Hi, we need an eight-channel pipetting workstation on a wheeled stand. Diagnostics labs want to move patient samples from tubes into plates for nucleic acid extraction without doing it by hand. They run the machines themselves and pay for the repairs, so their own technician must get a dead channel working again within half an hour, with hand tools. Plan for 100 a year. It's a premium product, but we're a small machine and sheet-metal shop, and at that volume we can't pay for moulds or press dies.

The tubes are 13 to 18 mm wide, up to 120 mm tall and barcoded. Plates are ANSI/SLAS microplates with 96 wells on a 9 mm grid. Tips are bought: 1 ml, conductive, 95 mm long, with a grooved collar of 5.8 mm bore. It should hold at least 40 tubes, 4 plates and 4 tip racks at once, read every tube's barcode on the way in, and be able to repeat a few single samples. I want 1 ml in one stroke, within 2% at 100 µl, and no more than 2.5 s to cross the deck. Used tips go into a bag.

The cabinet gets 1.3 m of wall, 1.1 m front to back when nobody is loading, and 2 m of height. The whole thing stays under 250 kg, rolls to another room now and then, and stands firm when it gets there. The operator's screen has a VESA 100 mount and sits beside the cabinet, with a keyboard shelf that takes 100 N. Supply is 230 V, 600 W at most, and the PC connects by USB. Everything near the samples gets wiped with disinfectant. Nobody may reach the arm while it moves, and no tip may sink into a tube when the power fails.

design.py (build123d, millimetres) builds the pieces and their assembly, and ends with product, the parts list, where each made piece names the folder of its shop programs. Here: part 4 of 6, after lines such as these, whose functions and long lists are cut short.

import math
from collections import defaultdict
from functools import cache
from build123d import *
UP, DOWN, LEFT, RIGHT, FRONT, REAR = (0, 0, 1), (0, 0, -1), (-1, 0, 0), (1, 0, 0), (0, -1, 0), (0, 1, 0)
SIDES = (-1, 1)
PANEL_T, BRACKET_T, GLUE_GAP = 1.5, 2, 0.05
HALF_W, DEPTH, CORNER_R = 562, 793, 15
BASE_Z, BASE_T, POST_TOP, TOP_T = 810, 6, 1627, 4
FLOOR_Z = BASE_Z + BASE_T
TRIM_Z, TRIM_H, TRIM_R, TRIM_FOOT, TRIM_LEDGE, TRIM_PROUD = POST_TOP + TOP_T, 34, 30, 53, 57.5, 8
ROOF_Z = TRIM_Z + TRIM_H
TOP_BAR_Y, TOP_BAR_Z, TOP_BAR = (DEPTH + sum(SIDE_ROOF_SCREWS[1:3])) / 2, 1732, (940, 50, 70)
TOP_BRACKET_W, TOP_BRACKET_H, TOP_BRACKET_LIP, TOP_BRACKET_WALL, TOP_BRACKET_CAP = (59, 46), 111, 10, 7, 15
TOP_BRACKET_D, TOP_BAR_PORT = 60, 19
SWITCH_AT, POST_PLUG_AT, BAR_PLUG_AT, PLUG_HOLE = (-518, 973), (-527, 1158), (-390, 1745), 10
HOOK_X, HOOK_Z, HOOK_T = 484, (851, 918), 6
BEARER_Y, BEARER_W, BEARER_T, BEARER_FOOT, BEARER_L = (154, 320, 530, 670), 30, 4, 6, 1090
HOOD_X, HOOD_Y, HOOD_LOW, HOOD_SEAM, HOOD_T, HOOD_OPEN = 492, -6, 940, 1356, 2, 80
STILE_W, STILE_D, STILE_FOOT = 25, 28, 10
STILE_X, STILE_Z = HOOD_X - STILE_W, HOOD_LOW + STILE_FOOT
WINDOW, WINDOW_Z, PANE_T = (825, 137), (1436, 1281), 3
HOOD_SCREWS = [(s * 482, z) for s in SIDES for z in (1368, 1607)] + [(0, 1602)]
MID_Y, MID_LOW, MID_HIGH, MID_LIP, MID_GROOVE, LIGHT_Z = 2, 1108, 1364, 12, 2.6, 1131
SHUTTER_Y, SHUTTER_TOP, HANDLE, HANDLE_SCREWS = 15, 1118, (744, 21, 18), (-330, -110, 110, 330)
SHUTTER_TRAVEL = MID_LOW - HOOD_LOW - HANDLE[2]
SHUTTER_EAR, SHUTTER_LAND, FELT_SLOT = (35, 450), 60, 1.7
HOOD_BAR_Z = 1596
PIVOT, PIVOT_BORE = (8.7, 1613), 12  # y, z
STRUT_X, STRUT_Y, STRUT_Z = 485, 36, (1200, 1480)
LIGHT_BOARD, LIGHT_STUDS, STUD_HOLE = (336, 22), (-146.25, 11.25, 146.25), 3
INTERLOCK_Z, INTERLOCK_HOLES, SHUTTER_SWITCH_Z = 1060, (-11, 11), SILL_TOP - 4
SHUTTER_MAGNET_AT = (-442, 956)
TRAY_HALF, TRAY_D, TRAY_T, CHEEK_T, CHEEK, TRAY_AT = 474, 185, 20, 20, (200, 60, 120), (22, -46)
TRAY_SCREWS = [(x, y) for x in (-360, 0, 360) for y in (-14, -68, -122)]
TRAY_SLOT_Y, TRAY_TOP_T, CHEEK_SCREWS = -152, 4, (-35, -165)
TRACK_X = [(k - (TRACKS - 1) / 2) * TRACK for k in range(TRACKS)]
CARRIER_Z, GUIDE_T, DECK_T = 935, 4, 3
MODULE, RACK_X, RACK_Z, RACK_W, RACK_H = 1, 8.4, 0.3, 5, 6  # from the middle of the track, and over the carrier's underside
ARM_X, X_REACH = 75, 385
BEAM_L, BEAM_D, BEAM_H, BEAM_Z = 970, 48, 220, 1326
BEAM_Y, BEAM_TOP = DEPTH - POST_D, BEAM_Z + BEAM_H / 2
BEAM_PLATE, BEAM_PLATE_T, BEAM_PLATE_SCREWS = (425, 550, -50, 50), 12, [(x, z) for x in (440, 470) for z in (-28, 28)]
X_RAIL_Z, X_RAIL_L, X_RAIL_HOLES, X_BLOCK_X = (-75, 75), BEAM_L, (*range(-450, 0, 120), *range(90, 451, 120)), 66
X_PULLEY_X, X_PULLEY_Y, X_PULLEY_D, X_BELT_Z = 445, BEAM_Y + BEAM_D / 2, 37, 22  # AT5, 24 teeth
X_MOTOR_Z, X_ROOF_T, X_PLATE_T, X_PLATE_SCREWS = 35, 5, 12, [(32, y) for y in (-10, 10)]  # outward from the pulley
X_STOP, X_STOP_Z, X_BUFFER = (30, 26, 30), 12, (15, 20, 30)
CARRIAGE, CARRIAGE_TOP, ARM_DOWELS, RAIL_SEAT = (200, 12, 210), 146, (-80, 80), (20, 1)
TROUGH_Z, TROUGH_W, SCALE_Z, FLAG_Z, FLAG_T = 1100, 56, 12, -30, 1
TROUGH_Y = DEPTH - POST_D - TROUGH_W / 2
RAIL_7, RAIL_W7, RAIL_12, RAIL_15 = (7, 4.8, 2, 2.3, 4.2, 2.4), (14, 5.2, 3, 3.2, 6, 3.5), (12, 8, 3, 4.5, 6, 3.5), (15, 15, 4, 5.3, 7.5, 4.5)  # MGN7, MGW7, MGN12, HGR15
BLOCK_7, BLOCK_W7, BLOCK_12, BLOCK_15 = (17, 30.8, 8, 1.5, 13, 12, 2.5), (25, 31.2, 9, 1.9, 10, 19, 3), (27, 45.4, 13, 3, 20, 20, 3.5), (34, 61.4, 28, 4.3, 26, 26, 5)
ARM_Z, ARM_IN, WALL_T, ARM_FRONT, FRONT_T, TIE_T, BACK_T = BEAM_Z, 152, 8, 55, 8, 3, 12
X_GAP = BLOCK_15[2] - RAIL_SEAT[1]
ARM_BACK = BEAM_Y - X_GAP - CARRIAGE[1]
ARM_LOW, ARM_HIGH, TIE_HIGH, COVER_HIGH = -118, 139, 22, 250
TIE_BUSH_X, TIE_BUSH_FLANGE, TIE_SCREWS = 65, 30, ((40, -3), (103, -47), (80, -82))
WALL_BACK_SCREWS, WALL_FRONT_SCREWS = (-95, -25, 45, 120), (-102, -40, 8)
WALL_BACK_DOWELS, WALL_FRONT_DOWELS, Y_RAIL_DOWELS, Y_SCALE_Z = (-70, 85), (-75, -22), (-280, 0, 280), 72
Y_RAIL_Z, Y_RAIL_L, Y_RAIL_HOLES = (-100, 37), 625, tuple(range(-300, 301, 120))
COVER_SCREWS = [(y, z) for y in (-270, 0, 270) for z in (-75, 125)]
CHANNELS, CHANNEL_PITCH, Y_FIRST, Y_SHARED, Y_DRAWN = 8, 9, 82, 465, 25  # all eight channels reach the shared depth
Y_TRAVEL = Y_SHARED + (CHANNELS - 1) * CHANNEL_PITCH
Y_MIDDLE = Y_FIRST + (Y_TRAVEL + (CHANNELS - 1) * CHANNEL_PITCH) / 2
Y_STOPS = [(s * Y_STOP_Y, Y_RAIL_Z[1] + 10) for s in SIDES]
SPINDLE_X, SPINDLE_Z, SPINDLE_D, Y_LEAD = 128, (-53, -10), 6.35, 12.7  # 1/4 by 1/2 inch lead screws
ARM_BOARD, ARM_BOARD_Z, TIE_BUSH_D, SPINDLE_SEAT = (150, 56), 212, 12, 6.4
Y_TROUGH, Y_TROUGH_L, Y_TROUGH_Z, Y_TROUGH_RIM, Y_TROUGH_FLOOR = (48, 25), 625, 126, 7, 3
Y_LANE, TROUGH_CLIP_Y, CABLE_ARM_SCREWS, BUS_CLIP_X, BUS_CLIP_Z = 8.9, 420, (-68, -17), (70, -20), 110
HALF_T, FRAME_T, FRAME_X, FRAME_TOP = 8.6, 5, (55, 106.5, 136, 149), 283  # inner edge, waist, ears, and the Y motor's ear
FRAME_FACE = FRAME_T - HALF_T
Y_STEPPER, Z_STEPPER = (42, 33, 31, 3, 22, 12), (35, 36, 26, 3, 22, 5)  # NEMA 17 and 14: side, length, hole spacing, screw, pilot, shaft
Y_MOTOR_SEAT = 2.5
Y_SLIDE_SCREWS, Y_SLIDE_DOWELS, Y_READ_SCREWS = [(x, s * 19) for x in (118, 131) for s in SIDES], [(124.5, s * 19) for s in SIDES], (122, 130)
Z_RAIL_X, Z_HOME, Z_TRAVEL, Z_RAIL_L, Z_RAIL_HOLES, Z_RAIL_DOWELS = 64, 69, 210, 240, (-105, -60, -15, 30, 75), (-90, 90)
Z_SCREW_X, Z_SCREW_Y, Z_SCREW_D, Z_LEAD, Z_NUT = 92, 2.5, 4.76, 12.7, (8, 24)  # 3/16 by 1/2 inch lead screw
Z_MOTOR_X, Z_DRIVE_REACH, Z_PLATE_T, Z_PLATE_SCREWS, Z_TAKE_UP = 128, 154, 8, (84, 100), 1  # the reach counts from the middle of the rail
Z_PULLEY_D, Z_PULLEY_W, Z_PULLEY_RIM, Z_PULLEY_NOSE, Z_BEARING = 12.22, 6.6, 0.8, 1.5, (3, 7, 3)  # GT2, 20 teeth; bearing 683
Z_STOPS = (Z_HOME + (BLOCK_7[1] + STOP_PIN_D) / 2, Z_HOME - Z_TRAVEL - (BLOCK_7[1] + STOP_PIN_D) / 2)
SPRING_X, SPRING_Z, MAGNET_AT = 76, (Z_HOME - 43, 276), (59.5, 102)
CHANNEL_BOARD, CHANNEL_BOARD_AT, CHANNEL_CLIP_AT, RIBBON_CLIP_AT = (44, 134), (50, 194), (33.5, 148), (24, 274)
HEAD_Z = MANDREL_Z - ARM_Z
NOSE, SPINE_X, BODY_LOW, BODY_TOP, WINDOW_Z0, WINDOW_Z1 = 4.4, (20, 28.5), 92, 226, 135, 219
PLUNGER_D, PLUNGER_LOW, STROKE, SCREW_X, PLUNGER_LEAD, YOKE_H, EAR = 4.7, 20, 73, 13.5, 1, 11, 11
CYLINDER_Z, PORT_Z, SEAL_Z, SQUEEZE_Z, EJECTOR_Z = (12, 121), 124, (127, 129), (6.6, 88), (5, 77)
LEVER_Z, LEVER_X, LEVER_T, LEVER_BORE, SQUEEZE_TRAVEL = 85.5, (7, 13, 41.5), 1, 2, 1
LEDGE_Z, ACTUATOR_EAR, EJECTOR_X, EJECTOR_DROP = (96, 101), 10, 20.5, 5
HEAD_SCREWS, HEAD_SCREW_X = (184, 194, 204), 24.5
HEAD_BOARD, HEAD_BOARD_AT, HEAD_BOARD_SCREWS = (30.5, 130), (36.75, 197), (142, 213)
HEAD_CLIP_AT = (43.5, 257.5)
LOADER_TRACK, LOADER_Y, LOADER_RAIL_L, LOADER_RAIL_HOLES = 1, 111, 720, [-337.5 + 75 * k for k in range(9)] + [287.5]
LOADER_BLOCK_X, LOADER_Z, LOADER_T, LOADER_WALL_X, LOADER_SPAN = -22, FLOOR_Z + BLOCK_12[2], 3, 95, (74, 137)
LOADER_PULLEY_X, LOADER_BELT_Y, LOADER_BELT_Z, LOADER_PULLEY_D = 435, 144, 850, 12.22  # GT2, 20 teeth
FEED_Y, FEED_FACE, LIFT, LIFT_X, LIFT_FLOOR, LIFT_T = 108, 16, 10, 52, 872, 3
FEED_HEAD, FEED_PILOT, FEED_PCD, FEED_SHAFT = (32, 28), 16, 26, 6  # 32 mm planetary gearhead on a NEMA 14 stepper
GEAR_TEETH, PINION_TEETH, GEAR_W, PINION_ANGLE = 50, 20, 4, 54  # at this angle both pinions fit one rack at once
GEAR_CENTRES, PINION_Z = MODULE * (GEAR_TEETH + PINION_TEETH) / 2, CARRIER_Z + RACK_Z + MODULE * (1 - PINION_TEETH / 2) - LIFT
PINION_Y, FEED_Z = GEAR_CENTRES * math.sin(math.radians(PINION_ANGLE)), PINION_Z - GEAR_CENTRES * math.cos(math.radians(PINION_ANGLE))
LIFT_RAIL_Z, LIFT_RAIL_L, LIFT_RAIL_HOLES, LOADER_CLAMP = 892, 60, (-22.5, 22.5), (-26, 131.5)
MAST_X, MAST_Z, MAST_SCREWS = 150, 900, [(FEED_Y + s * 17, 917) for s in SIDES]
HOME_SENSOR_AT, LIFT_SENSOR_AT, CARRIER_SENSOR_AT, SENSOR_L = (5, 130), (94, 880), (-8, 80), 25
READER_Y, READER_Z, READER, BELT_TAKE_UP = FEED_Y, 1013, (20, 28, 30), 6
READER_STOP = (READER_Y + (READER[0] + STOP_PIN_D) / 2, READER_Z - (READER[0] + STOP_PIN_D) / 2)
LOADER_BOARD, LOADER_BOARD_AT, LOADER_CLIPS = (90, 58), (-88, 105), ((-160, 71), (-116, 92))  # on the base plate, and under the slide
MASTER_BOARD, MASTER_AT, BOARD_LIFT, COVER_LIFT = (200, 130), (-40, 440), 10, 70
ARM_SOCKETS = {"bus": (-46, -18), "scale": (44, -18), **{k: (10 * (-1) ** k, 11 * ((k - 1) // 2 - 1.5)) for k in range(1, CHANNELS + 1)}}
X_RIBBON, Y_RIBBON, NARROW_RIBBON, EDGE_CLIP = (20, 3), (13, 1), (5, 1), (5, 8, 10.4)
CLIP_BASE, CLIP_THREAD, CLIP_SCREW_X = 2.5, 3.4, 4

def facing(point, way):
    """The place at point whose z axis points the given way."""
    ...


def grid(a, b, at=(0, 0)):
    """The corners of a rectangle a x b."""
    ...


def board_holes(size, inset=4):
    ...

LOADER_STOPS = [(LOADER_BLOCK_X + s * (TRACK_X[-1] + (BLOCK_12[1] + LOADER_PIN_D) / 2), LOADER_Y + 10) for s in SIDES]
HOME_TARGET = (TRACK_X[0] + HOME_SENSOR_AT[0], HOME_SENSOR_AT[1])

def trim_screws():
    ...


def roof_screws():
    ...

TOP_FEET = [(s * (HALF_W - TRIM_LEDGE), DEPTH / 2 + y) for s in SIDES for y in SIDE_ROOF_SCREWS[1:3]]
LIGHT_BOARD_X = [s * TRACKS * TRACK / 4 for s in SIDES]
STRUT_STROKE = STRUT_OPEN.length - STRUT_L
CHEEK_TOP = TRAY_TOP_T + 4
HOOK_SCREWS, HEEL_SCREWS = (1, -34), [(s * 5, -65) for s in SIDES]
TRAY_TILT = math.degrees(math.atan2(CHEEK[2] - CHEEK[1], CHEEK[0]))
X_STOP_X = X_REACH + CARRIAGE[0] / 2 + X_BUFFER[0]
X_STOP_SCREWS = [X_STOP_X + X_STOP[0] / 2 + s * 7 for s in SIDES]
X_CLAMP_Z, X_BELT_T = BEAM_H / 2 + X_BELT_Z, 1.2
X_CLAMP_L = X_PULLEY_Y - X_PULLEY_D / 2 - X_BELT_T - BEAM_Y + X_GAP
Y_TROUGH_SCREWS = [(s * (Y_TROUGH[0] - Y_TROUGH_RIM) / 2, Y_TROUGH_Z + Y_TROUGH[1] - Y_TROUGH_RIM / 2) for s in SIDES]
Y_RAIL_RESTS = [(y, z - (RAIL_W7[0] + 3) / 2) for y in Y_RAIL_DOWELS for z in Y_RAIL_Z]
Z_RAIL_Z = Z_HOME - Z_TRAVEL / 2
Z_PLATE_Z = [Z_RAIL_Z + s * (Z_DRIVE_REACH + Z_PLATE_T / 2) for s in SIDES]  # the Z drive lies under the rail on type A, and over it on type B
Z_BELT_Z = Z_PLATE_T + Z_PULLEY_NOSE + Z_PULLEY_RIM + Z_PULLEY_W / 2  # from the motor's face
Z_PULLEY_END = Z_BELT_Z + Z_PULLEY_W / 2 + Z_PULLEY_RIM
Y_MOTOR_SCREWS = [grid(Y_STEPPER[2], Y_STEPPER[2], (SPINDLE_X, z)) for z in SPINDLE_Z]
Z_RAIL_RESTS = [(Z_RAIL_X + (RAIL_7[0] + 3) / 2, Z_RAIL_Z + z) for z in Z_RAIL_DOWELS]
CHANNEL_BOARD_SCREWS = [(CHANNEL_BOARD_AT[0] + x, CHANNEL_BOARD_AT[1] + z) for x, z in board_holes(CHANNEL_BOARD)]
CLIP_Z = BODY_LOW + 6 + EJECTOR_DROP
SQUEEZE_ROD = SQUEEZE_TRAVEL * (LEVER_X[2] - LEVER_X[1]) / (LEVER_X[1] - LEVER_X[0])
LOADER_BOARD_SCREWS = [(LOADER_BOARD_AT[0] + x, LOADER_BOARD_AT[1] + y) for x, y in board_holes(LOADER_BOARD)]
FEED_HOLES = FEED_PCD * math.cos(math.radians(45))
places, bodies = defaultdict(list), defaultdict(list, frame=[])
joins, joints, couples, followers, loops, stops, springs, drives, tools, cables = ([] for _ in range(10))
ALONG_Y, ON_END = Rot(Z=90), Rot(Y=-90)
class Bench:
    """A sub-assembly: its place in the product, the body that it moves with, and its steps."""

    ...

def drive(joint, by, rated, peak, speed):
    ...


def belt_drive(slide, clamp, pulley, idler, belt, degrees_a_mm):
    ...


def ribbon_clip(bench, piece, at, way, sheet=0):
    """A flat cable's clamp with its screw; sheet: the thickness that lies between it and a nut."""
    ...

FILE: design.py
def build_loading_shelf():
    tray = Bench(Pos(*TRAY_AT, 0) * Rot(X=TRAY_TILT) * Pos(0, 0, CHEEK[2] - CHEEK_TOP), "loading shelf")
    bed = tray.put("Shelf bed", Pos(0, 0, 0))
    tray.put("Shelf underlay", Pos(0, TRAY_SLOT_Y, 0), glue=bed)
    tray.put("Shelf top", Pos())
    tray.put("Black screw", [Pos(x, y, TRAY_TOP_T) for x, y in TRAY_SCREWS], UP, 12)
    for s, piece in zip(SIDES, ("Left cheek", "Right cheek")):
        tray.put(piece, Pos(s * TRAY_HALF, 0, 0), (s, 0, 0))
        tray.screws("Cap", 5, 25, (s, 0, 0), *[(s * (TRAY_HALF + CHEEK_T - 8), y, -TRAY_T / 2) for y in CHEEK_SCREWS])
        tray.put("Hook plate", Pos(s * HOOK_X, 0, 0), REAR)
        tray.screws("Countersunk", 4, 16, REAR, *[(s * HOOK_X, 0, z) for z in HOOK_SCREWS])
        tray.put("Heel plate", Pos(s * HOOK_X, 0, 0), REAR)
        tray.screws("Countersunk", 3, 12, REAR, *[(s * HOOK_X + x, 0, z) for x, z in HEEL_SCREWS])
    return tray


def build_head(at, k):
    """Cylinder, plunger drive, squeezer and ejector of channel k. A worn head is exchanged whole, by its three screws."""
    head = Bench(at, f"z {k}")
    plunger, sleeve, lever, rod, ejector = (f"{part} {k}" for part in ("plunger", "sleeve", "lever", "squeeze", "ejector"))
    body = head.put("Head body", Pos())
    head.put("Plunger bush", Pos(Z=SEAL_Z[1]), DOWN, 50, press=body)
    yoke = head.put("Plunger yoke", Pos(Z=WINDOW_Z0), [(0, 0, 3), (-30, 0, 0)], body=plunger)
    head.put("Plunger", Pos(Z=PLUNGER_LOW), DOWN, 55, plunger)
    seal = head.put("Plunger seal", Pos(Z=SEAL_Z[0]), DOWN, 115)  # its lip, which is tight on the plunger, is drawn as it lies
    head.put("Guide band", Pos(Z=PLUNGER_LOW), "wound", body=plunger)
    barrel = Bench(at, head.body)
    liner = barrel.put("Cylinder liner", Pos())
    cylinder = barrel.put("Cylinder", Pos(), DOWN, 35, glue=liner)
    barrel.put("Coupler stem", Pos(), DOWN, 10, glue=cylinder)
    head.take(barrel, f"barrel {k}", DOWN, 115)
    joins.extend([[liner, body, "glue"], [seal, liner, "press"]])
    top = Pos(SCREW_X, 0, BODY_TOP)
    motor, spindle, nut = head.unit(UP, 100, ("Plunger motor", top), ("Plunger spindle", top, f"spindle {k}"), ("Plunger nut", Pos(SCREW_X, 0, WINDOW_Z0 + 1), plunger))
    joins.append([nut, yoke, "glue"])
    head.screws("Cap", 2, 6, UP, *[(SCREW_X + s * EAR, 0, BODY_TOP + 1.5) for s in SIDES])
    head.joint(plunger, "slide", (0, 0, WINDOW_Z0), UP, range=[0, STROKE])
    head.joint(f"spindle {k}", "hinge", (SCREW_X, 0, BODY_TOP), UP)
    couples.append({"follows": f"spindle {k}", "drive": plunger, "ratio": -360 / PLUNGER_LEAD, "between": [spindle, nut], "unit": True})
    stops.extend({"joint": plunger, "at": end, "between": [yoke, body]} for end in (0, STROKE))
    drive(plunger, (motor, spindle), 20, 23, 29)

    squeezer = Bench(at, sleeve)
    tube = squeezer.put("Squeeze sleeve", Pos())
    squeezer.put("Squeeze ring", Pos(), DOWN, 10, glue=tube)
    arm = squeezer.put("Squeeze arm", Pos(Z=LEVER_Z), UP, 10, glue=tube)
    squeezer.put("Link pin", facing((LEVER_X[0], -4, LEVER_Z), REAR), REAR, 12, press=arm)
    head.take(squeezer, f"squeezer {k}", DOWN, 95)
    stripper = Bench(at, ejector)
    tube = stripper.put("Ejector sleeve", Pos())
    arm = stripper.put("Ejector arm", Pos(Z=EJECTOR_Z[1]), RIGHT, 10, glue=tube)
    pin = stripper.put("Ejector pin", Pos(EJECTOR_X, 0, 0), UP, 14, glue=arm)
    spring = stripper.put("Ejector spring", Pos(EJECTOR_X, 0, EJECTOR_Z[1]), UP, 35)
    head.take(stripper, f"stripper {k}", DOWN, 85)
    clip = head.put("E-clip", Pos(EJECTOR_X, 0, CLIP_Z), REAR, 10, ejector)
    ring = head.put("Tip O-ring", Pos(), DOWN, 10)
    head.put("Stop disc", Pos(), DOWN, 10)  # tightened to 0.05 N m
    springs.append({"copy": spring, "from": [ejector, head.point(EJECTOR_X, 0, EJECTOR_Z[1])], "to": [head.body, head.point(EJECTOR_X, 0, BODY_LOW)]})
    head.joint(ejector, "slide", (0, 0, EJECTOR_Z[1]), UP, range=[-EJECTOR_DROP, 1])
    stops.extend([{"joint": ejector, "at": -EJECTOR_DROP, "between": [clip, body]}, {"joint": ejector, "at": 1, "between": [pin, body]}])

    ledge = Pos(LEVER_X[2], 0, LEDGE_Z[1])
    case, output = head.unit(UP, 30, ("Squeeze motor", ledge), ("Squeeze rod", ledge, rod))
    head.screws("Cap", 2, 5, UP, *[(LEVER_X[2] + s * ACTUATOR_EAR, 0, LEDGE_Z[1] + 1) for s in SIDES])
    head.put("Link pin", facing((LEVER_X[2], -4, LEVER_Z), REAR), REAR, 12, rod, press=output)
    head.put("Squeeze lever", Pos(0, NOSE + 0.2, LEVER_Z), REAR, 10, lever)
    head.put("Lever pin", facing((LEVER_X[1], NOSE, LEVER_Z), REAR), REAR, 10, glue=body)
    head.joint(rod, "slide", (LEVER_X[2], 0, LEDGE_Z[1]), UP, range=[-SQUEEZE_ROD, 0])
    head.joint(lever, "hinge", (LEVER_X[1], NOSE, LEVER_Z), REAR)
    head.joint(sleeve, "slide", (0, 0, LEVER_Z), UP, range=[0, SQUEEZE_TRAVEL])
    loops.extend({"between": [lever, other], "type": "slot", "along": head.way(RIGHT), "at": head.point(x, NOSE + 0.7, LEVER_Z), "axis": head.way(REAR)} for other, x in ((rod, LEVER_X[2]), (sleeve, LEVER_X[0])))
    drive(rod, (case, output), 10, 12, 10)

    head.put("Pressure sensor", Pos(SPINE_X[1], 0, PORT_Z), [(3.5, 0, 0), (0, 0, 5), (25, 0, 0)], glue=body)
    head.put("Head board", Pos(HEAD_BOARD_AT[0], -NOSE - 1.6, HEAD_BOARD_AT[1]) * Rot(X=-90), FRONT, 20)
    head.screws("Cap", 2, 6, FRONT, *[(HEAD_SCREW_X, -NOSE - 1.6, z) for z in HEAD_BOARD_SCREWS])
    head.put("Head clip", Pos(HEAD_CLIP_AT[0], -NOSE, HEAD_CLIP_AT[1]) * Rot(X=-90), REAR, 20)
    head.screws("Cap", 2, 4, FRONT, (HEAD_CLIP_AT[0], -NOSE - 1.6, HEAD_CLIP_AT[1]))
    return head, ring


def channel_kind(k):
    """0 for type A and 1 for type B; they alternate along each bank."""
    return int(k % 4 < 2)


def build_z_drive(channel, k, slide):
    """A stepper turns the lead screw by a short belt, one to one. 30 N at 125 mm/s take 0.08 N m at 590 rpm; the steep lead runs back by hand."""
    kind, z, screw, rotor = channel_kind(k), f"z {k}", f"z screw {k}", f"z rotor {k}"
    s, level = SIDES[kind], Z_PLATE_Z[kind]
    out, inward = (0, 0, s), (0, 0, -s)
    axis, motor = (facing((x, Z_SCREW_Y, level - s * Z_PLATE_T / 2), out) for x in (Z_SCREW_X, Z_MOTOR_X))
    spindle, nut = channel.unit(UP, 480, ("Z spindle", axis, screw), ("Z nut", Pos(Z_SCREW_X, Z_SCREW_Y, Z_HOME), z))
    joins.append([nut, slide, "glue"])
    head = Bench(channel.at, channel.body)
    plate = head.put("Z drive plate", Pos(Z=level))
    for way, height in ((inward, 0), (out, Z_PLATE_T - Z_BEARING[2])):
        outer, inner = head.unit(way, 10, ("Z bearing", axis * Pos(Z=height)), ("Z bearing race", axis * Pos(Z=height), screw))
        joins.extend([[outer, plate, "glue"], [inner, spindle, "glue"]])
    stator, shaft = head.unit(inward, 30, ("Z motor", motor), ("Z motor shaft", motor, rotor))
    head.screws("Cap", 3, 12, out, *[(x, y, level + s * Z_PLATE_T / 2) for x, y in grid(Z_STEPPER[2], Z_STEPPER[2], (Z_MOTOR_X, Z_SCREW_Y))])
    channel.take(head, f"Z drive {k}", out, 60)
    channel.screws("Cap", 2.5, 10, FRONT, *[(x, 2.6 - HALF_T, level) for x in Z_PLATE_SCREWS])
    driver = channel.put("Z pulley", motor * Pos(Z=Z_BELT_Z), out, 15, rotor, glue=shaft)
    driven = channel.put("Z spindle pulley", axis * Pos(Z=Z_BELT_Z), out, 15, screw, glue=spindle)
    channel.put("Nut M3", axis * Pos(Z=Z_PULLEY_END), out, 8, screw)
    belt = channel.put("Z belt", axis * Pos((Z_MOTOR_X - Z_SCREW_X) / 2, 0, Z_BELT_Z), "wound")
    channel.joint(screw, "hinge", (Z_SCREW_X, Z_SCREW_Y, level), UP)
    channel.joint(rotor, "hinge", (Z_MOTOR_X, Z_SCREW_Y, level), UP)
    couples.append({"follows": screw, "drive": z, "ratio": -360 / Z_LEAD, "between": [spindle, nut], "unit": True})
    couples.append({"follows": rotor, "drive": screw, "ratio": 1, "between": [driver, driven], "belt": belt})
    drive(z, (stator, shaft), 30, 45, 125)


def build_channel(at, k):
    """Frame, Y motor, Z drive and board of channel k, with its head."""
    channel, z, kind = Bench(at, f"y {k}"), f"z {k}", channel_kind(k)
    on = lambda x, height, lift=0: Pos(x, FRAME_FACE + lift, height) * Rot(X=-90)
    frame = channel.put("Channel frame " + "AB"[kind], Pos())
    pins = channel.put("Stop pin", [on(Z_RAIL_X, height, -FRAME_T) for height in Z_STOPS], REAR, 14, press=frame)
    channel.put("Spring anchor", on(SPRING_X, SPRING_Z[1], -FRAME_T), REAR, 14, press=frame)
    channel.put("Dowel 3x6", [on(*rest, 0.2 - FRAME_T) for rest in Z_RAIL_RESTS], REAR, 10, press=frame)
    channel.put("Home magnet", on(*MAGNET_AT, -3), REAR, 10, glue=frame)
    rail, carriage = channel.unit(REAR, 20, ("Z rail", on(Z_RAIL_X, Z_RAIL_Z) * Rot(Z=-90)), ("Z carriage", on(Z_RAIL_X, Z_HOME) * ALONG_Y, z))
    seat = facing((SPINDLE_X, FRAME_FACE - Y_MOTOR_SEAT, SPINDLE_Z[kind]), FRONT)
    stator, nut = channel.unit(REAR, 20, ("Y stator", seat), ("Y rotor", seat, f"y nut {k}"))
    channel.screws("Countersunk", 3, 6, FRONT, *[(x, -HALF_T, h) for x, h in Y_MOTOR_SCREWS[kind]])
    channel.put("Y read head", Pos(0, FRAME_FACE, Y_SCALE_Z), REAR, 10)
    channel.screws("Cap", 2.5, 10, REAR, *[(x, FRAME_FACE + 6, Y_SCALE_Z) for x in Y_READ_SCREWS])
    channel.screws("Cap", 2, 6, REAR, *[(Z_RAIL_X, FRAME_FACE + RAIL_7[1] - RAIL_7[3], Z_RAIL_Z + h) for h in Z_RAIL_HOLES])
    slide = channel.put("Z slide", Pos(Z=Z_HOME), REAR, 20, z)
    channel.screws("Cap", 2, 4, REAR, *[(x, HALF_T - 2.2, h) for x, h in grid(BLOCK_7[5], BLOCK_7[4], (Z_RAIL_X, Z_HOME))], body=z)
    channel.put("Spring anchor", facing((SPRING_X, HALF_T, SPRING_Z[0]), FRONT), REAR, 14, z, press=slide)
    spring = channel.put("Z spring", Pos(SPRING_X, 0, SPRING_Z[0] + 1), [(5, 0, 0), (0, 0, 60), (0, 20, 0)])
    springs.append({"copy": spring, "from": [z, channel.point(SPRING_X, 0, SPRING_Z[0] + 1)], "to": [channel.body, channel.point(SPRING_X, 0, SPRING_Z[1] - 1)]})
    build_z_drive(channel, k, slide)
    channel.put("Channel board", on(*CHANNEL_BOARD_AT), REAR, 20)
    channel.screws("Cap", 2.5, 6, REAR, *[(x, FRAME_FACE + 1.6, h) for x, h in CHANNEL_BOARD_SCREWS])
    channel.put("Edge clip", on(*CHANNEL_CLIP_AT, 1.6), REAR, 20)
    channel.screws("Cap", 2, 4, FRONT, (CHANNEL_CLIP_AT[0], FRAME_FACE, CHANNEL_CLIP_AT[1]))
    ribbon_clip(channel, "Ribbon clip", on(*RIBBON_CLIP_AT), REAR)
    head, ring = build_head(at * Pos(Z=HEAD_Z), k)
    channel.take(head, f"head {k}", LEFT, 60)
    channel.screws("Cap", 2.5, 6, REAR, *[(HEAD_SCREW_X, HALF_T - 2.6, HEAD_Z + h) for h in HEAD_SCREWS], body=z)
    channel.joint(f"y nut {k}", "hinge", (SPINDLE_X, 0, SPINDLE_Z[kind]), REAR)
    channel.joint(z, "slide", (Z_RAIL_X, 0, Z_HOME), UP, range=[-Z_TRAVEL, 0])  # the last 65 mm only without a tip
    stops.extend({"joint": z, "at": end, "between": [carriage, pin]} for end, pin in zip((0, -Z_TRAVEL), pins))
    drive(channel.body, (stator, nut), 35, 50, 250)  # 35 N at 250 mm/s take 0.09 N m at 1,180 rpm
    return channel, head, nut, ring

def channel_y(k):
    return Y_FIRST + Y_DRAWN + (CHANNELS - k) * CHANNEL_PITCH


def build_arm():
    """Two banks of channels face each other; their heads interleave at the pitch of the wells."""
    at = Pos(ARM_X, 0, ARM_Z)
    arm, nuts, heads = Bench(at, "x"), {}, {}
    for s, piece in zip(SIDES, ("Left arm wall", "Right arm wall")):
        bank, inward = Bench(at, "x"), (-s, 0, 0)
        numbers = [k for k in range(1, CHANNELS + 1) if k % 2 == (s < 0)][::s]
        level = lambda k: Y_RAIL_Z[channel_kind(k)]
        wall = bank.put(piece, Pos(s * ARM_IN, Y_MIDDLE, 0))
        pins = bank.put("Stop pin", [facing((s * (ARM_IN + 5), Y_MIDDLE + y, z), inward) for y, z in Y_STOPS], inward, 14, press=wall)
        bank.put("Dowel 3x6", [facing((s * (ARM_IN + 4.5), Y_MIDDLE + y, z), inward) for y, z in Y_RAIL_RESTS], inward, 10, press=wall)
        bank.put("Y scale tape", Pos(s * ARM_IN, Y_MIDDLE, Y_SCALE_Z) * Rot(Z=-90 * s), inward, 10, glue=wall)
        for z in Y_RAIL_Z:
            riders = [k for k in numbers if level(k) == z]
            _, *carriages = bank.unit(inward, 20, ("Y rail", facing((s * ARM_IN, Y_MIDDLE, z), inward)), *[("Y carriage", facing((s * ARM_IN, channel_y(k), z), inward), f"y {k}") for k in riders])
            ends = {CHANNELS: (-Y_DRAWN, pins[0]), 1: (Y_TRAVEL - Y_DRAWN, pins[1])}  # the channels between these two stop against their neighbours
            stops.extend({"joint": f"y {k}", "at": ends[k][0], "between": [carriage, ends[k][1]]} for k, carriage in zip(riders, carriages) if k in ends)
            bank.screws("Cap", 3, 8, inward, *[(s * (ARM_IN - RAIL_W7[1] + RAIL_W7[3]), Y_MIDDLE + y, z) for y in Y_RAIL_HOLES])
        for k in numbers:
            seat = Bench(at * Pos(0, channel_y(k), 0) * Rot(Z=90 - 90 * s), f"y {k}")
            shoe = Bench(seat.at, seat.body)
            slide = shoe.put("Y slide", Pos(Z=level(k)))
            shoe.put("Dowel 3x10", [facing((x, -HALF_T, level(k) + z), REAR) for x, z in Y_SLIDE_DOWELS], FRONT, 12, press=slide)
            seat.take(shoe, f"Y slide {k}", LEFT, 30)
            seat.screws("Cap", 3, 6, LEFT, *[(ARM_IN - BLOCK_W7[2] - 3.5, y, z) for y, z in grid(*BLOCK_W7[4:6], (0, level(k)))])
            channel, head, nuts[k], ring = build_channel(seat.at, k)
            seat.take(channel, f"channel {k}", [(0, -25, 0), (-150, 0, 0)])
            seat.screws("Countersunk", 3, 10, FRONT, *[(x, -HALF_T, level(k) + z) for x, z in Y_SLIDE_SCREWS])
            bank.steps += seat.steps
            heads[k] = head, ring
            arm.joint(f"y {k}", "slide", (s * ARM_IN, channel_y(k), level(k)), REAR, range=[-Y_DRAWN, Y_TRAVEL - Y_DRAWN])  # with its neighbours moving too
        arm.take(bank, "left bank" if s < 0 else "right bank", (s, 0, 0), 60)
    back = arm.put("Arm back", Pos(0, ARM_BACK, 0), REAR)
    lanes = Bench(at, "x")
    lanes.put("Y trough", Pos(0, ARM_BACK - BACK_T, 0))
    for s in SIDES:
        ribbon_clip(lanes, "Trough clip", Pos(s * Y_LANE, TROUGH_CLIP_Y, Y_TROUGH_Z + Y_TROUGH_FLOOR) * ALONG_Y, UP)
    arm.take(lanes, "Y trough", FRONT, 650)
    arm.screws("Countersunk", 4, 20, REAR, *[(x, ARM_BACK, z) for x, z in Y_TROUGH_SCREWS])
    for s in SIDES:
        out = (s, 0, 0)
        end = arm.put("Bank end", Pos(0, ARM_FRONT + FRONT_T / 2, 0) * Rot(Z=90 - 90 * s), FRONT)
        for plate, y, heights in ((back, ARM_BACK - BACK_T / 2, WALL_BACK_DOWELS), (end, ARM_FRONT + FRONT_T / 2, WALL_FRONT_DOWELS)):
            arm.put("Dowel 4x16", [facing((s * (ARM_IN - 8), y, z), out) for z in heights], out, 20, press=plate)
        arm.screws("Button", 5, 20, out, *[(s * (ARM_IN + WALL_T), ARM_BACK - BACK_T / 2, z) for z in WALL_BACK_SCREWS])
        arm.screws("Button", 4, 16, out, *[(s * (ARM_IN + WALL_T), ARM_FRONT + FRONT_T / 2, z) for z in WALL_FRONT_SCREWS])
        for kind, z in enumerate(SPINDLE_Z):
            spindle = arm.put("Y spindle", facing((s * SPINDLE_X, ARM_BACK - BACK_T, z), FRONT), FRONT, 680)
            arm.put("Nut M4", facing((s * SPINDLE_X, ARM_BACK, z), REAR), REAR, 10)
            couples.extend({"follows": f"y nut {k}", "drive": f"y {k}", "ratio": s * 360 / Y_LEAD, "between": [nut, spindle], "unit": True}
                           for k, nut in nuts.items() if k % 2 == (s < 0) and channel_kind(k) == kind)
    tie = Bench(at, "x")
    front = tie.put("Arm front", Pos(0, ARM_FRONT, 0))
    tie.put("Tie bush", [facing((s * TIE_BUSH_X, ARM_FRONT - TIE_T, 0), FRONT) for s in SIDES], FRONT, 15, glue=front)
    arm.take(tie, "arm front", FRONT, 20)
    arm.screws("Button", 4, 10, FRONT, *[(s * x, ARM_FRONT - TIE_T, z) for s in SIDES for x, z in TIE_SCREWS])
    seats = [(x, ARM_BACK, ARM_BOARD_Z + z) for x, z in board_holes(ARM_BOARD)]  # the board's sockets look forward through the window
    arm.put("Board pillar", [facing(p, REAR) for p in seats], REAR, 10)
    arm.put("Arm board", Pos(0, ARM_BACK + BOARD_LIFT + 1.6, ARM_BOARD_Z) * Rot(X=90), REAR, 20)
    arm.screws("Cap", 3, 6, REAR, *[(x, y + BOARD_LIFT + 1.6, z) for x, y, z in seats])
    outrigger = Bench(at, "x")
    outrigger.put("Cable arm", Pos(0, ARM_BACK, ARM_LOW))
    ribbon_clip(outrigger, "Bus clip", facing((BUS_CLIP_X[1], TROUGH_Y, ARM_LOW - BRACKET_T), DOWN), DOWN, BRACKET_T)
    arm.take(outrigger, "cable arm", DOWN, 10)
    arm.screws("Button", 3, 8, DOWN, *[(x, ARM_BACK - BACK_T / 2, ARM_LOW - BRACKET_T) for x in CABLE_ARM_SCREWS])
    ribbon_clip(arm, "Bus clip", facing((ARM_SOCKETS["bus"][0], ARM_BACK - BACK_T, BUS_CLIP_Z), FRONT) * ALONG_Y, FRONT)
    for s in SIDES:
        arm.put("Arm cover", Pos(s * (ARM_IN + WALL_T), Y_MIDDLE, 0) * Rot(Z=90 - 90 * s), (s, 0, 0), 70)
        arm.screws("Button", 3, 8, (s, 0, 0), *[(s * (ARM_IN + WALL_T + PANEL_T), Y_MIDDLE + y, z) for y, z in COVER_SCREWS])
    return arm, heads


def build_x_axis():
    beam, face = Bench(Pos(0, BEAM_Y, BEAM_Z)), -X_GAP - CARRIAGE[1]
    profile = beam.put("X beam", Pos())
    for z in X_RAIL_Z:
        beam.unit(FRONT, 40, ("X rail", facing((0, RAIL_SEAT[1], z), FRONT)), *[("X block", facing((ARM_X + s * X_BLOCK_X, RAIL_SEAT[1], z), FRONT), "x") for s in SIDES])
        beam.screws("Cap", 4, 16, FRONT, *[(x, RAIL_SEAT[1] + RAIL_15[3] - RAIL_15[1], z) for x in X_RAIL_HOLES])
    beam.put("Scale tape", Pos(0, 0, SCALE_Z), FRONT, 30, glue=profile)
    beam.put("Fork sensor", Pos(-X_REACH, 0, FLAG_Z), FRONT, 30)
    beam.screws("Cap", 3, 8, FRONT, *[(x - X_REACH, -2, FLAG_Z) for x in (-11, 11)])
    buffers = []
    for s in SIDES:
        beam.put("Beam plate", Pos(0, -BEAM_PLATE_T / 2, 0) * Rot(Z=90 - 90 * s), FRONT)
        beam.screws("Cap", 6, 20, FRONT, *[(s * x, -BEAM_PLATE_T, z) for x, z in BEAM_PLATE_SCREWS])
        stop = beam.put("X stop", Pos(s * (X_STOP_X + X_STOP[0] / 2), -BEAM_PLATE_T, X_STOP_Z), FRONT)
        beam.screws("Cap", 5, 25, FRONT, *[(s * x, 11 - BEAM_PLATE_T - X_STOP[1], X_STOP_Z) for x in X_STOP_SCREWS])
        buffers.append(beam.put("X buffer", Pos(s * (X_STOP_X - X_BUFFER[0] / 2), -X_GAP, X_STOP_Z), FRONT, 30, glue=stop))
    left, right = (Pos(s * X_PULLEY_X, X_PULLEY_Y - BEAM_Y, BEAM_H / 2) for s in SIDES)
    gearmotor, flange_at = Bench(beam.at * left), facing((0, 0, X_MOTOR_Z), DOWN)
    gearmotor.put("X motor bracket", Pos())
    motor, shaft = gearmotor.unit(UP, 40, ("X motor", flange_at), ("X motor shaft", flange_at, "x pulley"))
    gearmotor.screws("Countersunk", 4, 12, DOWN, *[(x, y, X_MOTOR_Z - X_ROOF_T) for x, y in grid(25, 25)])
    pulley = gearmotor.put("X pulley", Pos(Z=X_BELT_Z), DOWN, 30, "x pulley", glue=shaft)
    beam.take(gearmotor, "X drive")
    beam.put("X idler plate", right)
    for s, length, seat in zip(SIDES, (45, 20), (X_MOTOR_Z, X_PLATE_T)):
        beam.screws("Cap", 5, length, UP, *[(s * (X_PULLEY_X + x), X_PULLEY_Y - BEAM_Y + y, BEAM_H / 2 + seat) for x, y in X_PLATE_SCREWS])
    _, idler = beam.unit(UP, 30, ("X idler race", right * Pos(Z=X_PLATE_T)), ("X idler", right * Pos(Z=X_BELT_Z), "x idler"))
    beam.put("Shoulder screw 8x20", right * Pos(Z=X_PLATE_T), UP, 40)
    belt = beam.put("X belt", Pos(0, X_PULLEY_Y - BEAM_Y, X_CLAMP_Z), "wound")

    slide = Bench(beam.at * Pos(ARM_X, face, 0), "x")
    carriage, t = slide.put("X carriage", Pos()), CARRIAGE[1]
    slide.put("Dowel 6x20", [facing((x, t, 0), FRONT) for x in ARM_DOWELS], FRONT, 20, press=carriage)
    slide.put("Read head", Pos(0, t, SCALE_Z), REAR, 20)
    slide.screws("Cap", 3, 12, FRONT, *[(s * 10, 4, SCALE_Z) for s in SIDES])
    slide.put("Home flag", Pos(0, t, FLAG_Z), REAR, 20)
    slide.screws("Button", 3, 8, REAR, *[(s * 6, t + 1, FLAG_Z - 12) for s in SIDES])
    clamp = slide.put("X belt clamp", Pos(0, t, X_CLAMP_Z), REAR, 20)
    slide.screws("Cap", 5, 16, FRONT, *[(s * 15, 5.5, X_CLAMP_Z) for s in SIDES])
    beam.take(slide, "X carriage", FRONT, 130)
    beam.screws("Cap", 4, 12, FRONT, *[(x, face + 4.5, z) for s in SIDES for level in X_RAIL_Z for x, z in grid(*BLOCK_15[4:6], (ARM_X + s * X_BLOCK_X, level))], body="x")
    teeth = face + t + X_CLAMP_L + X_BELT_T
    beam.put("X clamp plate", Pos(ARM_X, teeth, X_CLAMP_Z), [(0, 3, 0), (0, 0, 30)], body="x")
    beam.screws("Cap", 3, 12, REAR, *[(x, teeth + 5, z) for x, z in grid(36, 16, (ARM_X, X_CLAMP_Z))], body="x")
    beam.joint("x", "slide", (ARM_X, 0, 0), RIGHT, range=[-X_REACH - ARM_X, X_REACH - ARM_X])
    for s, name in zip(SIDES, ("x pulley", "x idler")):
        beam.joint(name, "hinge", (s * X_PULLEY_X, X_PULLEY_Y - BEAM_Y, X_CLAMP_Z), UP)
    stops.extend({"joint": "x", "at": s * X_REACH - ARM_X, "between": [carriage, buffer]} for s, buffer in zip(SIDES, buffers))
    belt_drive("x", clamp, pulley, idler, belt, 360 / 120)
    drive("x", (motor, shaft), 30, 49, 500)
    return beam


def drip_cover(bench, piece, at, seats, floor):
    """Tall pillars hold a board down and carry its cover; returns the height of the cover's top."""
    board = floor + BOARD_LIFT + 1.6
    bench.put("Cover pillar", [Pos(x, y, board) for x, y in seats], UP, 10)
    bench.put(piece, Pos(*at, board + COVER_LIFT), UP, 40)
    bench.screws("Button", 3, 6, UP, *[(x, y, board + COVER_LIFT + PANEL_T) for x, y in seats])
    return board + COVER_LIFT + PANEL_T


def proximity_switch(bench, point, way, sheet, proud):
    """Between two nuts in a sheet. point lies on the face that looks the given way; the switch stands so far proud of it."""
    at, back, switch = facing(point, way), tuple(-Vector(way)), Bench(bench.at, bench.body)
    switch.put("Proximity switch", at * Pos(Z=proud) * Rot(X=180))
    switch.put("Sensor nut", at * Pos(Z=-sheet) * Rot(X=180), back, SENSOR_L)
    bench.take(switch, f"proximity switch {len(places['Proximity switch'])}", back, proud + sheet + 1)
    bench.put("Sensor nut", at, way, proud + 1)


def build_loader(cabinet, base):
    x0, web, top = TRACK_X[LOADER_TRACK], BEARER_Y[0], LOADER_Z + LOADER_T
    pins = cabinet.put("Loader stop pin", [Pos(x, y, BASE_Z) for x, y in LOADER_STOPS], UP, 20, press=base)
    cabinet.screws("Cap", 4, 6, UP, (*HOME_TARGET, FLOOR_Z))  # its head is the mark for the traverse's home
    _, carriage = cabinet.unit(UP, 30, ("Loader rail", Pos(LOADER_BLOCK_X, LOADER_Y, FLOOR_Z)), ("Loader carriage", Pos(x0 + LOADER_BLOCK_X, LOADER_Y, FLOOR_Z), "loader"))
    cabinet.screws("Cap", 3, 8, UP, *[(LOADER_BLOCK_X + x, LOADER_Y, FLOOR_Z + RAIL_12[1] - RAIL_12[3]) for x in LOADER_RAIL_HOLES])
    at = facing((-LOADER_PULLEY_X, web + BEARER_T, LOADER_BELT_Z), FRONT)
    motor, shaft = cabinet.unit(REAR, 30, ("Loader motor", at), ("Loader motor shaft", at, "loader pulley"))
    cabinet.screws("Cap", 3, 8, FRONT, *[(x, web, z) for x, z in grid(31, 31, (-LOADER_PULLEY_X, LOADER_BELT_Z))])
    pulley = cabinet.put("Loader pulley", facing((-LOADER_PULLEY_X, LOADER_BELT_Y, LOADER_BELT_Z), FRONT), FRONT, 20, "loader pulley", glue=shaft)
    at = facing((LOADER_PULLEY_X, web, LOADER_BELT_Z), FRONT)
    _, idler = cabinet.unit(FRONT, 20, ("Loader idler race", at), ("Loader idler", at * Pos(Z=web - LOADER_BELT_Y), "loader idler"))
    cabinet.put("Shoulder screw 6x16", at, FRONT, 30)
    cabinet.put("Nut M5", facing((LOADER_PULLEY_X, web + BEARER_T, LOADER_BELT_Z), REAR), REAR, 10)
    belt = cabinet.put("Loader belt", facing((0, LOADER_BELT_Y, LOADER_BELT_Z), FRONT), "wound")

    slide, wall = Bench(Pos(x0, 0, 0), "loader"), LOADER_WALL_X
    body = Bench(slide.at, "loader")
    body.put("Loader slide", Pos(Z=LOADER_Z))
    proximity_switch(body, (*HOME_SENSOR_AT, LOADER_Z), DOWN, LOADER_T, 8)
    proximity_switch(body, (wall, *LIFT_SENSOR_AT), LEFT, LOADER_T, BLOCK_7[2] - 1)
    mast = body.put("Reader mast", Pos(0, READER_Y, MAST_Z), RIGHT, 20)
    body.screws("Button", 4, 8, LEFT, *[(wall, y, z) for y, z in MAST_SCREWS])
    for bench, point, way in ((cabinet, (*LOADER_CLIPS[0], FLOOR_Z), UP), (body, (*LOADER_CLIPS[1], LOADER_Z), DOWN)):
        at = facing(point, way) * ALONG_Y
        bench.put("Loader clip", at, way, 20)
        bench.put("Countersunk screw M3x16", at * Pos(CLIP_SCREW_X, 0, EDGE_CLIP[2]), way, 20)
    slide.take(body, "loader slide")
    clamp = slide.put("Loader clamp", Pos(*LOADER_CLAMP, top), [(0, -5, 0), (0, 0, 40)])
    slide.screws("Cap", 3, 6, UP, *[(x, y, top) for x, y in grid(*BLOCK_12[4:6], (LOADER_BLOCK_X, LOADER_Y))])
    slide.screws("Cap", 3, 20, UP, *[(LOADER_CLAMP[0] + s * 8, LOADER_CLAMP[1], top + 16) for s in SIDES])
    slide.put("Board pillar", [Pos(x, y, top) for x, y in LOADER_BOARD_SCREWS], UP, 10)
    slide.put("Loader board", Pos(*LOADER_BOARD_AT, top + BOARD_LIFT))
    slide.unit(LEFT, 20, ("Lift rail", facing((wall, FEED_Y, LIFT_RAIL_Z), LEFT) * ALONG_Y), ("Lift carriage", facing((wall, FEED_Y, FEED_Z), LEFT) * ALONG_Y, "lift"))
    slide.screws("Cap", 2, 5, LEFT, *[(wall - RAIL_7[1] + RAIL_7[3], FEED_Y, LIFT_RAIL_Z + z) for z in LIFT_RAIL_HOLES])
    at = Pos(LIFT_X, FEED_Y, top)
    lift = slide.unit(UP, 110, ("Lift motor", at), ("Lift rod", at, "lift"))
    slide.screws("Cap", 3, 5, UP, *[(LIFT_X + s * 16, FEED_Y, top + 1.5) for s in SIDES])
    slide.put("Lift bracket", Pos(0, FEED_Y, FEED_Z), UP, 60, "lift")
    slide.screws("Cap", 2, 5, LEFT, *[(wall - BLOCK_7[2] - LIFT_T, y, z) for y, z in grid(BLOCK_7[5], BLOCK_7[4], (FEED_Y, FEED_Z))], body="lift")
    slide.screws("Button", 3, 8, UP, (LIFT_X, FEED_Y, LIFT_FLOOR + LIFT_T), body="lift")
    at = facing((FEED_FACE, FEED_Y, FEED_Z), LEFT)
    # The rear pinion has a tooth straight up; the gear and the front pinion are turned to mesh with it.
    ratio, half_tooth = GEAR_TEETH / PINION_TEETH, 180 / PINION_TEETH
    turn = PINION_ANGLE + (180 + PINION_ANGLE - half_tooth) / ratio
    wheel = lambda y, z, angle: Pos(RACK_X, y, z) * Rot(X=-angle) * ON_END
    hub = wheel(FEED_Y, FEED_Z, turn % (360 / GEAR_TEETH))
    feed = slide.unit([(1.8, 0, 0), (0, 0, 50)], 50, ("Feed motor", at, "lift"), ("Feed motor shaft", hub * Pos(Z=RACK_X - FEED_FACE), "feed"))
    slide.screws("Button", 3, 8, LEFT, *[(FEED_FACE - LIFT_T, y, z) for y, z in grid(FEED_HOLES, FEED_HOLES, (FEED_Y, FEED_Z))], body="lift")
    gear = slide.put("Feed gear", hub, LEFT, 20, "feed")
    slide.put("Set screw M3x8", hub * facing((0.4 * FEED_SHAFT + 8, 0, 5.5), RIGHT), tuple(Bench(hub).way(RIGHT)), 40, "feed")
    for name, y, angle in (("front pinion", FEED_Y - PINION_Y, 180 - PINION_ANGLE - half_tooth - ratio * (PINION_ANGLE + turn)), ("rear pinion", FEED_Y + PINION_Y, 0)):
        pinion = slide.put("Feed pinion", wheel(y, PINION_Z, angle), LEFT, 20, name)
        slide.put("Shoulder screw 6x8", facing((FEED_FACE - LIFT_T, y, PINION_Z), LEFT), LEFT, 20, "lift")
        slide.put("Nut M5", facing((FEED_FACE, y, PINION_Z), RIGHT), RIGHT, 10, "lift")
        slide.joint(name, "hinge", (RACK_X, y, PINION_Z), LEFT, on="lift")
        couples.append({"follows": name, "drive": "feed", "ratio": -ratio, "between": [pinion, gear]})
    roof = drip_cover(slide, "Loader cover", (0, 0), LOADER_BOARD_SCREWS, top)
    proximity_switch(slide, (*CARRIER_SENSOR_AT, roof), UP, PANEL_T, CARRIER_Z - 1.2 - roof)
    reader_stop = slide.put("Reader stop pin", facing((MAST_X + LOADER_T, *READER_STOP), LEFT), LEFT, 22, press=mast)
    at = facing((MAST_X + LOADER_T, READER_Y, READER_Z), LEFT)
    swivel = slide.unit(RIGHT, 20, ("Reader motor", at), ("Reader motor shaft", at, "reader"))
    slide.screws("Cap", 2, 5, LEFT, *[(MAST_X, y, z) for y, z in grid(16, 16, (READER_Y, READER_Z))])
    reader = Bench(slide.at * at * Pos(Z=LOADER_T + 3), "reader")
    reader.put("Reader hub", Pos())
    scanner = reader.put("Barcode reader", Pos(Z=8))
    reader.screws("Cap", 2.5, 10, DOWN, *[(0, s * 8, 3) for s in SIDES])
    slide.take(reader, "reader", LEFT, 20)
    slide.screws("Set", 3, 8, REAR, (MAST_X - 7, READER_Y + 9.6, READER_Z), body="reader")
    cabinet.steps += slide.steps

    cabinet.joint("loader", "slide", (x0, LOADER_Y, LOADER_Z), RIGHT, range=[TRACK_X[0] - x0, TRACK_X[-1] - x0])
    for s, name in zip(SIDES, ("loader pulley", "loader idler")):
        cabinet.joint(name, "hinge", (s * LOADER_PULLEY_X, LOADER_BELT_Y, LOADER_BELT_Z), FRONT)
    slide.joint("lift", "slide", (wall, FEED_Y, FEED_Z), UP, range=[0, LIFT])
    # Lifted, the pinions draw a carrier in from the loading shelf by its rack, with 24 N; with that unhooked, the carriers only rest in their tracks
    slide.joint("feed", "hinge", (0, FEED_Y, FEED_Z), LEFT, on="lift")
    slide.joint("reader", "hinge", (MAST_X, READER_Y, READER_Z), LEFT, range=[0, 90])
    stops.extend({"joint": "loader", "at": end - x0, "between": [carriage, pin]} for end, pin in zip((TRACK_X[0], TRACK_X[-1]), pins))
    stops.extend({"joint": "reader", "at": end, "between": [scanner, reader_stop]} for end in (0, 90))
    belt_drive("loader", clamp, pulley, idler, belt, 360 / 40)
    drive("loader", (motor, shaft), 47, 60, 200)
    drive("lift", lift, 40, 50, 20)
    drive("feed", feed, 0.6, 0.8, 290)
    drive("reader", swivel, 0.02, 0.025, 180)


def build_hood():
    hood, back = Bench(body="hood"), HOOD_Y + STILE_D
    middle = hood.put("Middle panel", Pos(0, MID_Y, MID_LOW))
    studs = [(centre + x, MID_Y, LIGHT_Z) for centre in LIGHT_BOARD_X for x in LIGHT_STUDS]
    hood.put("Clinch stud", [facing(p, REAR) for p in studs], FRONT, 14, press=middle)
    hood.put("Window pane", Pos(0, MID_Y + HOOD_T, WINDOW_Z[1]), REAR, 20, glue=middle)  # acrylic foam tape, on both panes
    hood.put("Board spacer", [facing((x, y + HOOD_T, z), REAR) for x, y, z in studs], REAR, 14)
    hood.put("Light board", [Pos(x, MID_Y + HOOD_T + 5.6, LIGHT_Z) * Rot(X=90) for x in LIGHT_BOARD_X], REAR, 20)
    hood.put("Nut M3", [facing((x, y + HOOD_T + 5.6, z), REAR) for x, y, z in studs], REAR, 8)
    stiles = {s: hood.put(piece, Pos(s * STILE_X, 0, STILE_Z), (s, 0, 0), 30, glue=middle) for s, piece in zip(SIDES, ("Left stile", "Right stile"))}
    hood.put("Hood bar", Pos(0, HOOD_Y, HOOD_BAR_Z), FRONT, 30)
    felts = {}
    for s in SIDES:
        turn, out = Rot(Z=90 - 90 * s), (s, 0, 0)
        hood.screws("Countersunk", 3, 35, out, (s * HOOD_X, HOOD_Y + 5, HOOD_BAR_Z - 4))
        hood.put("Pivot bush", facing((s * STILE_X, *PIVOT), out), out, 30, press=stiles[s])
        felts[s] = hood.put("Shutter felt", Pos(s * STILE_X, SHUTTER_Y + 1, STILE_Z) * turn, (-s, 0, 0), 20, glue=stiles[s])
        hood.put("Strut lug", Pos(s * (STRUT_X - 4), back, STRUT_Z[1]) * Rot(Y=90 - 90 * s), REAR, 20)
        hood.screws("Countersunk", 4, 12, REAR, *[(s * (STILE_X + 17.5), back + 5, STRUT_Z[1] + z) for z in (-18, 18)])
    cover = Bench(body="hood")
    upper = cover.put("Upper panel", Pos(0, HOOD_Y - HOOD_T, HOOD_SEAM))
    cover.put("Window pane", Pos(0, HOOD_Y, WINDOW_Z[0]), REAR, 20, glue=upper)
    hood.take(cover, "upper panel", FRONT, 30)
    hood.screws("Button", 4, 8, FRONT, *[(x, HOOD_Y - HOOD_T, z) for x, z in HOOD_SCREWS])
    door = Bench(body="shutter")
    shutter = door.put("Shutter", Pos(0, SHUTTER_Y, HOOD_LOW))
    handle = door.put("Shutter handle", Pos(0, SHUTTER_Y, HOOD_LOW), FRONT, 20)
    door.screws("Button", 3, 8, REAR, *[(x, SHUTTER_Y + HOOD_T, HOOD_LOW + HANDLE[2] / 2) for x in HANDLE_SCREWS])
    x, z = SHUTTER_MAGNET_AT
    door.put("Shutter magnet", facing((x, SHUTTER_Y + HOOD_T, z), REAR), REAR, 10)
    door.screws("Button", 4, 8, FRONT, (x, SHUTTER_Y, z))
    hood.take(door, "shutter", DOWN, SHUTTER_EAR[1] + 10)
    for s in SIDES:
        foot = hood.put("Stile foot", Pos(s * STILE_X, HOOD_Y + STILE_D / 2, HOOD_LOW) * Rot(Z=90 - 90 * s), DOWN, 20)
        hood.screws("Cap", 4, 12, DOWN, *[(s * (STILE_X + 15), HOOD_Y + y, HOOD_LOW + 5) for y in (7, STILE_D - 7)])
    hood.put("Interlock magnet", facing((-STILE_X - 15, back, INTERLOCK_Z), REAR) * ALONG_Y, REAR, 20)
    hood.screws("Button", 3, 12, REAR, *[(-STILE_X - 15, back + 8, INTERLOCK_Z + z) for z in INTERLOCK_HOLES])
    for s, side in zip(SIDES, ("left", "right")):
        rod, cylinder = f"{side} strut", f"{side} strut cylinder"
        low, high = ((s * STRUT_X, STRUT_Y, z) for z in STRUT_Z)
        strut = hood.unit(REAR, 40, ("Strut rod", Pos(low), rod), ("Strut cylinder", Pos(high), cylinder))
        hood.put("Shoulder screw 6x8", facing((s * (STRUT_X - 4), STRUT_Y, STRUT_Z[1]), (s, 0, 0)), (s, 0, 0), 20)
        hood.joint(rod, "hinge", low, LEFT, on="frame")
        hood.joint(cylinder, "slide", high, UP, on=rod, range=[-5, STRUT_STROKE])
        loops.append({"between": [cylinder, "hood"], "at": list(high), "axis": list(LEFT)})
    hood.joint("hood", "hinge", (0, *PIVOT), LEFT, on="frame", range=[0, HOOD_OPEN], holds_by=strut)  # held open by the gas in both struts, not by friction
    stops.append({"joint": "hood", "at": HOOD_OPEN, "between": strut})
    hood.joint("shutter", "slide", (0, SHUTTER_Y, HOOD_LOW), UP, range=[0, SHUTTER_TRAVEL], holds_by=[felts[1], shutter])
    stops.extend([{"joint": "shutter", "at": 0, "between": [shutter, foot]}, {"joint": "shutter", "at": SHUTTER_TRAVEL, "between": [handle, middle]}])
    return hood, stiles


def build_top():
    top = Bench()
    plate = top.put("Top plate", Pos(Z=POST_TOP))
    top.put("Long trim", [Pos(0, -TRIM_PROUD, TRIM_Z), Pos(0, DEPTH, TRIM_Z) * Rot(Z=180)])
    top.put("Side trim", [Pos(s * HALF_W, DEPTH / 2, TRIM_Z) * Rot(Z=90 * s) for s in SIDES])
    top.screws("Button", 4, 8, DOWN, *[(x, y, POST_TOP) for x, y in trim_screws()])
    top.put("Roof", Pos(Z=ROOF_Z - PANEL_T))
    top.screws("Button", 4, 6, UP, *[(x, y, ROOF_Z) for x, y in roof_screws() if (x, y) not in TOP_FEET])
    bar = Bench()
    tube = bar.put("Top bar", Pos(0, TOP_BAR_Y, TOP_BAR_Z))
    bar.put("Bar plug", facing((BAR_PLUG_AT[0], TOP_BAR_Y - TOP_BAR[1] / 2, BAR_PLUG_AT[1]), REAR), FRONT, 10, snap=tube)
    for s in SIDES:
        out, end = (s, 0, 0), s * TOP_BAR[0] / 2
        bar.put("Top bracket", Pos(end, TOP_BAR_Y, ROOF_Z) * Rot(Z=90 - 90 * s), out)
        bar.screws("Cap", 5, 20, out, *[(end + s * TOP_BRACKET_WALL, TOP_BAR_Y + i * TOP_BAR_PORT, TOP_BAR_Z) for i in SIDES])
    top.take(bar, "top bar")
    for s in SIDES:
        top.put("Button screw M4x12", [Pos(x, y, ROOF_Z + TOP_BRACKET_WALL) for x, y in TOP_FEET if s * (y - TOP_BAR_Y) > 0], [(0, 0, 14), (0, s * 30, 0)])
    return top, plate


def earth(bench, point, way, turn=0, sheet=0):
    """One wire's ring terminal under a screw of its own, on a toothed washer that bites the metal; coated pieces are masked there.
    sheet: the thickness that lies between it and a nut."""
    at = facing(point, way) * Rot(Z=turn)
    for piece, lift in (("Lock washer", 0), ("Earth tag", 0.5), ("Button screw M4x8", 1.3)):
        bench.put(piece, at * Pos(Z=lift), way, 20)
    if sheet:
        bench.put("Nut M4", at * Pos(Z=-sheet) * Rot(X=180), tuple(-Vector(way)), 8)
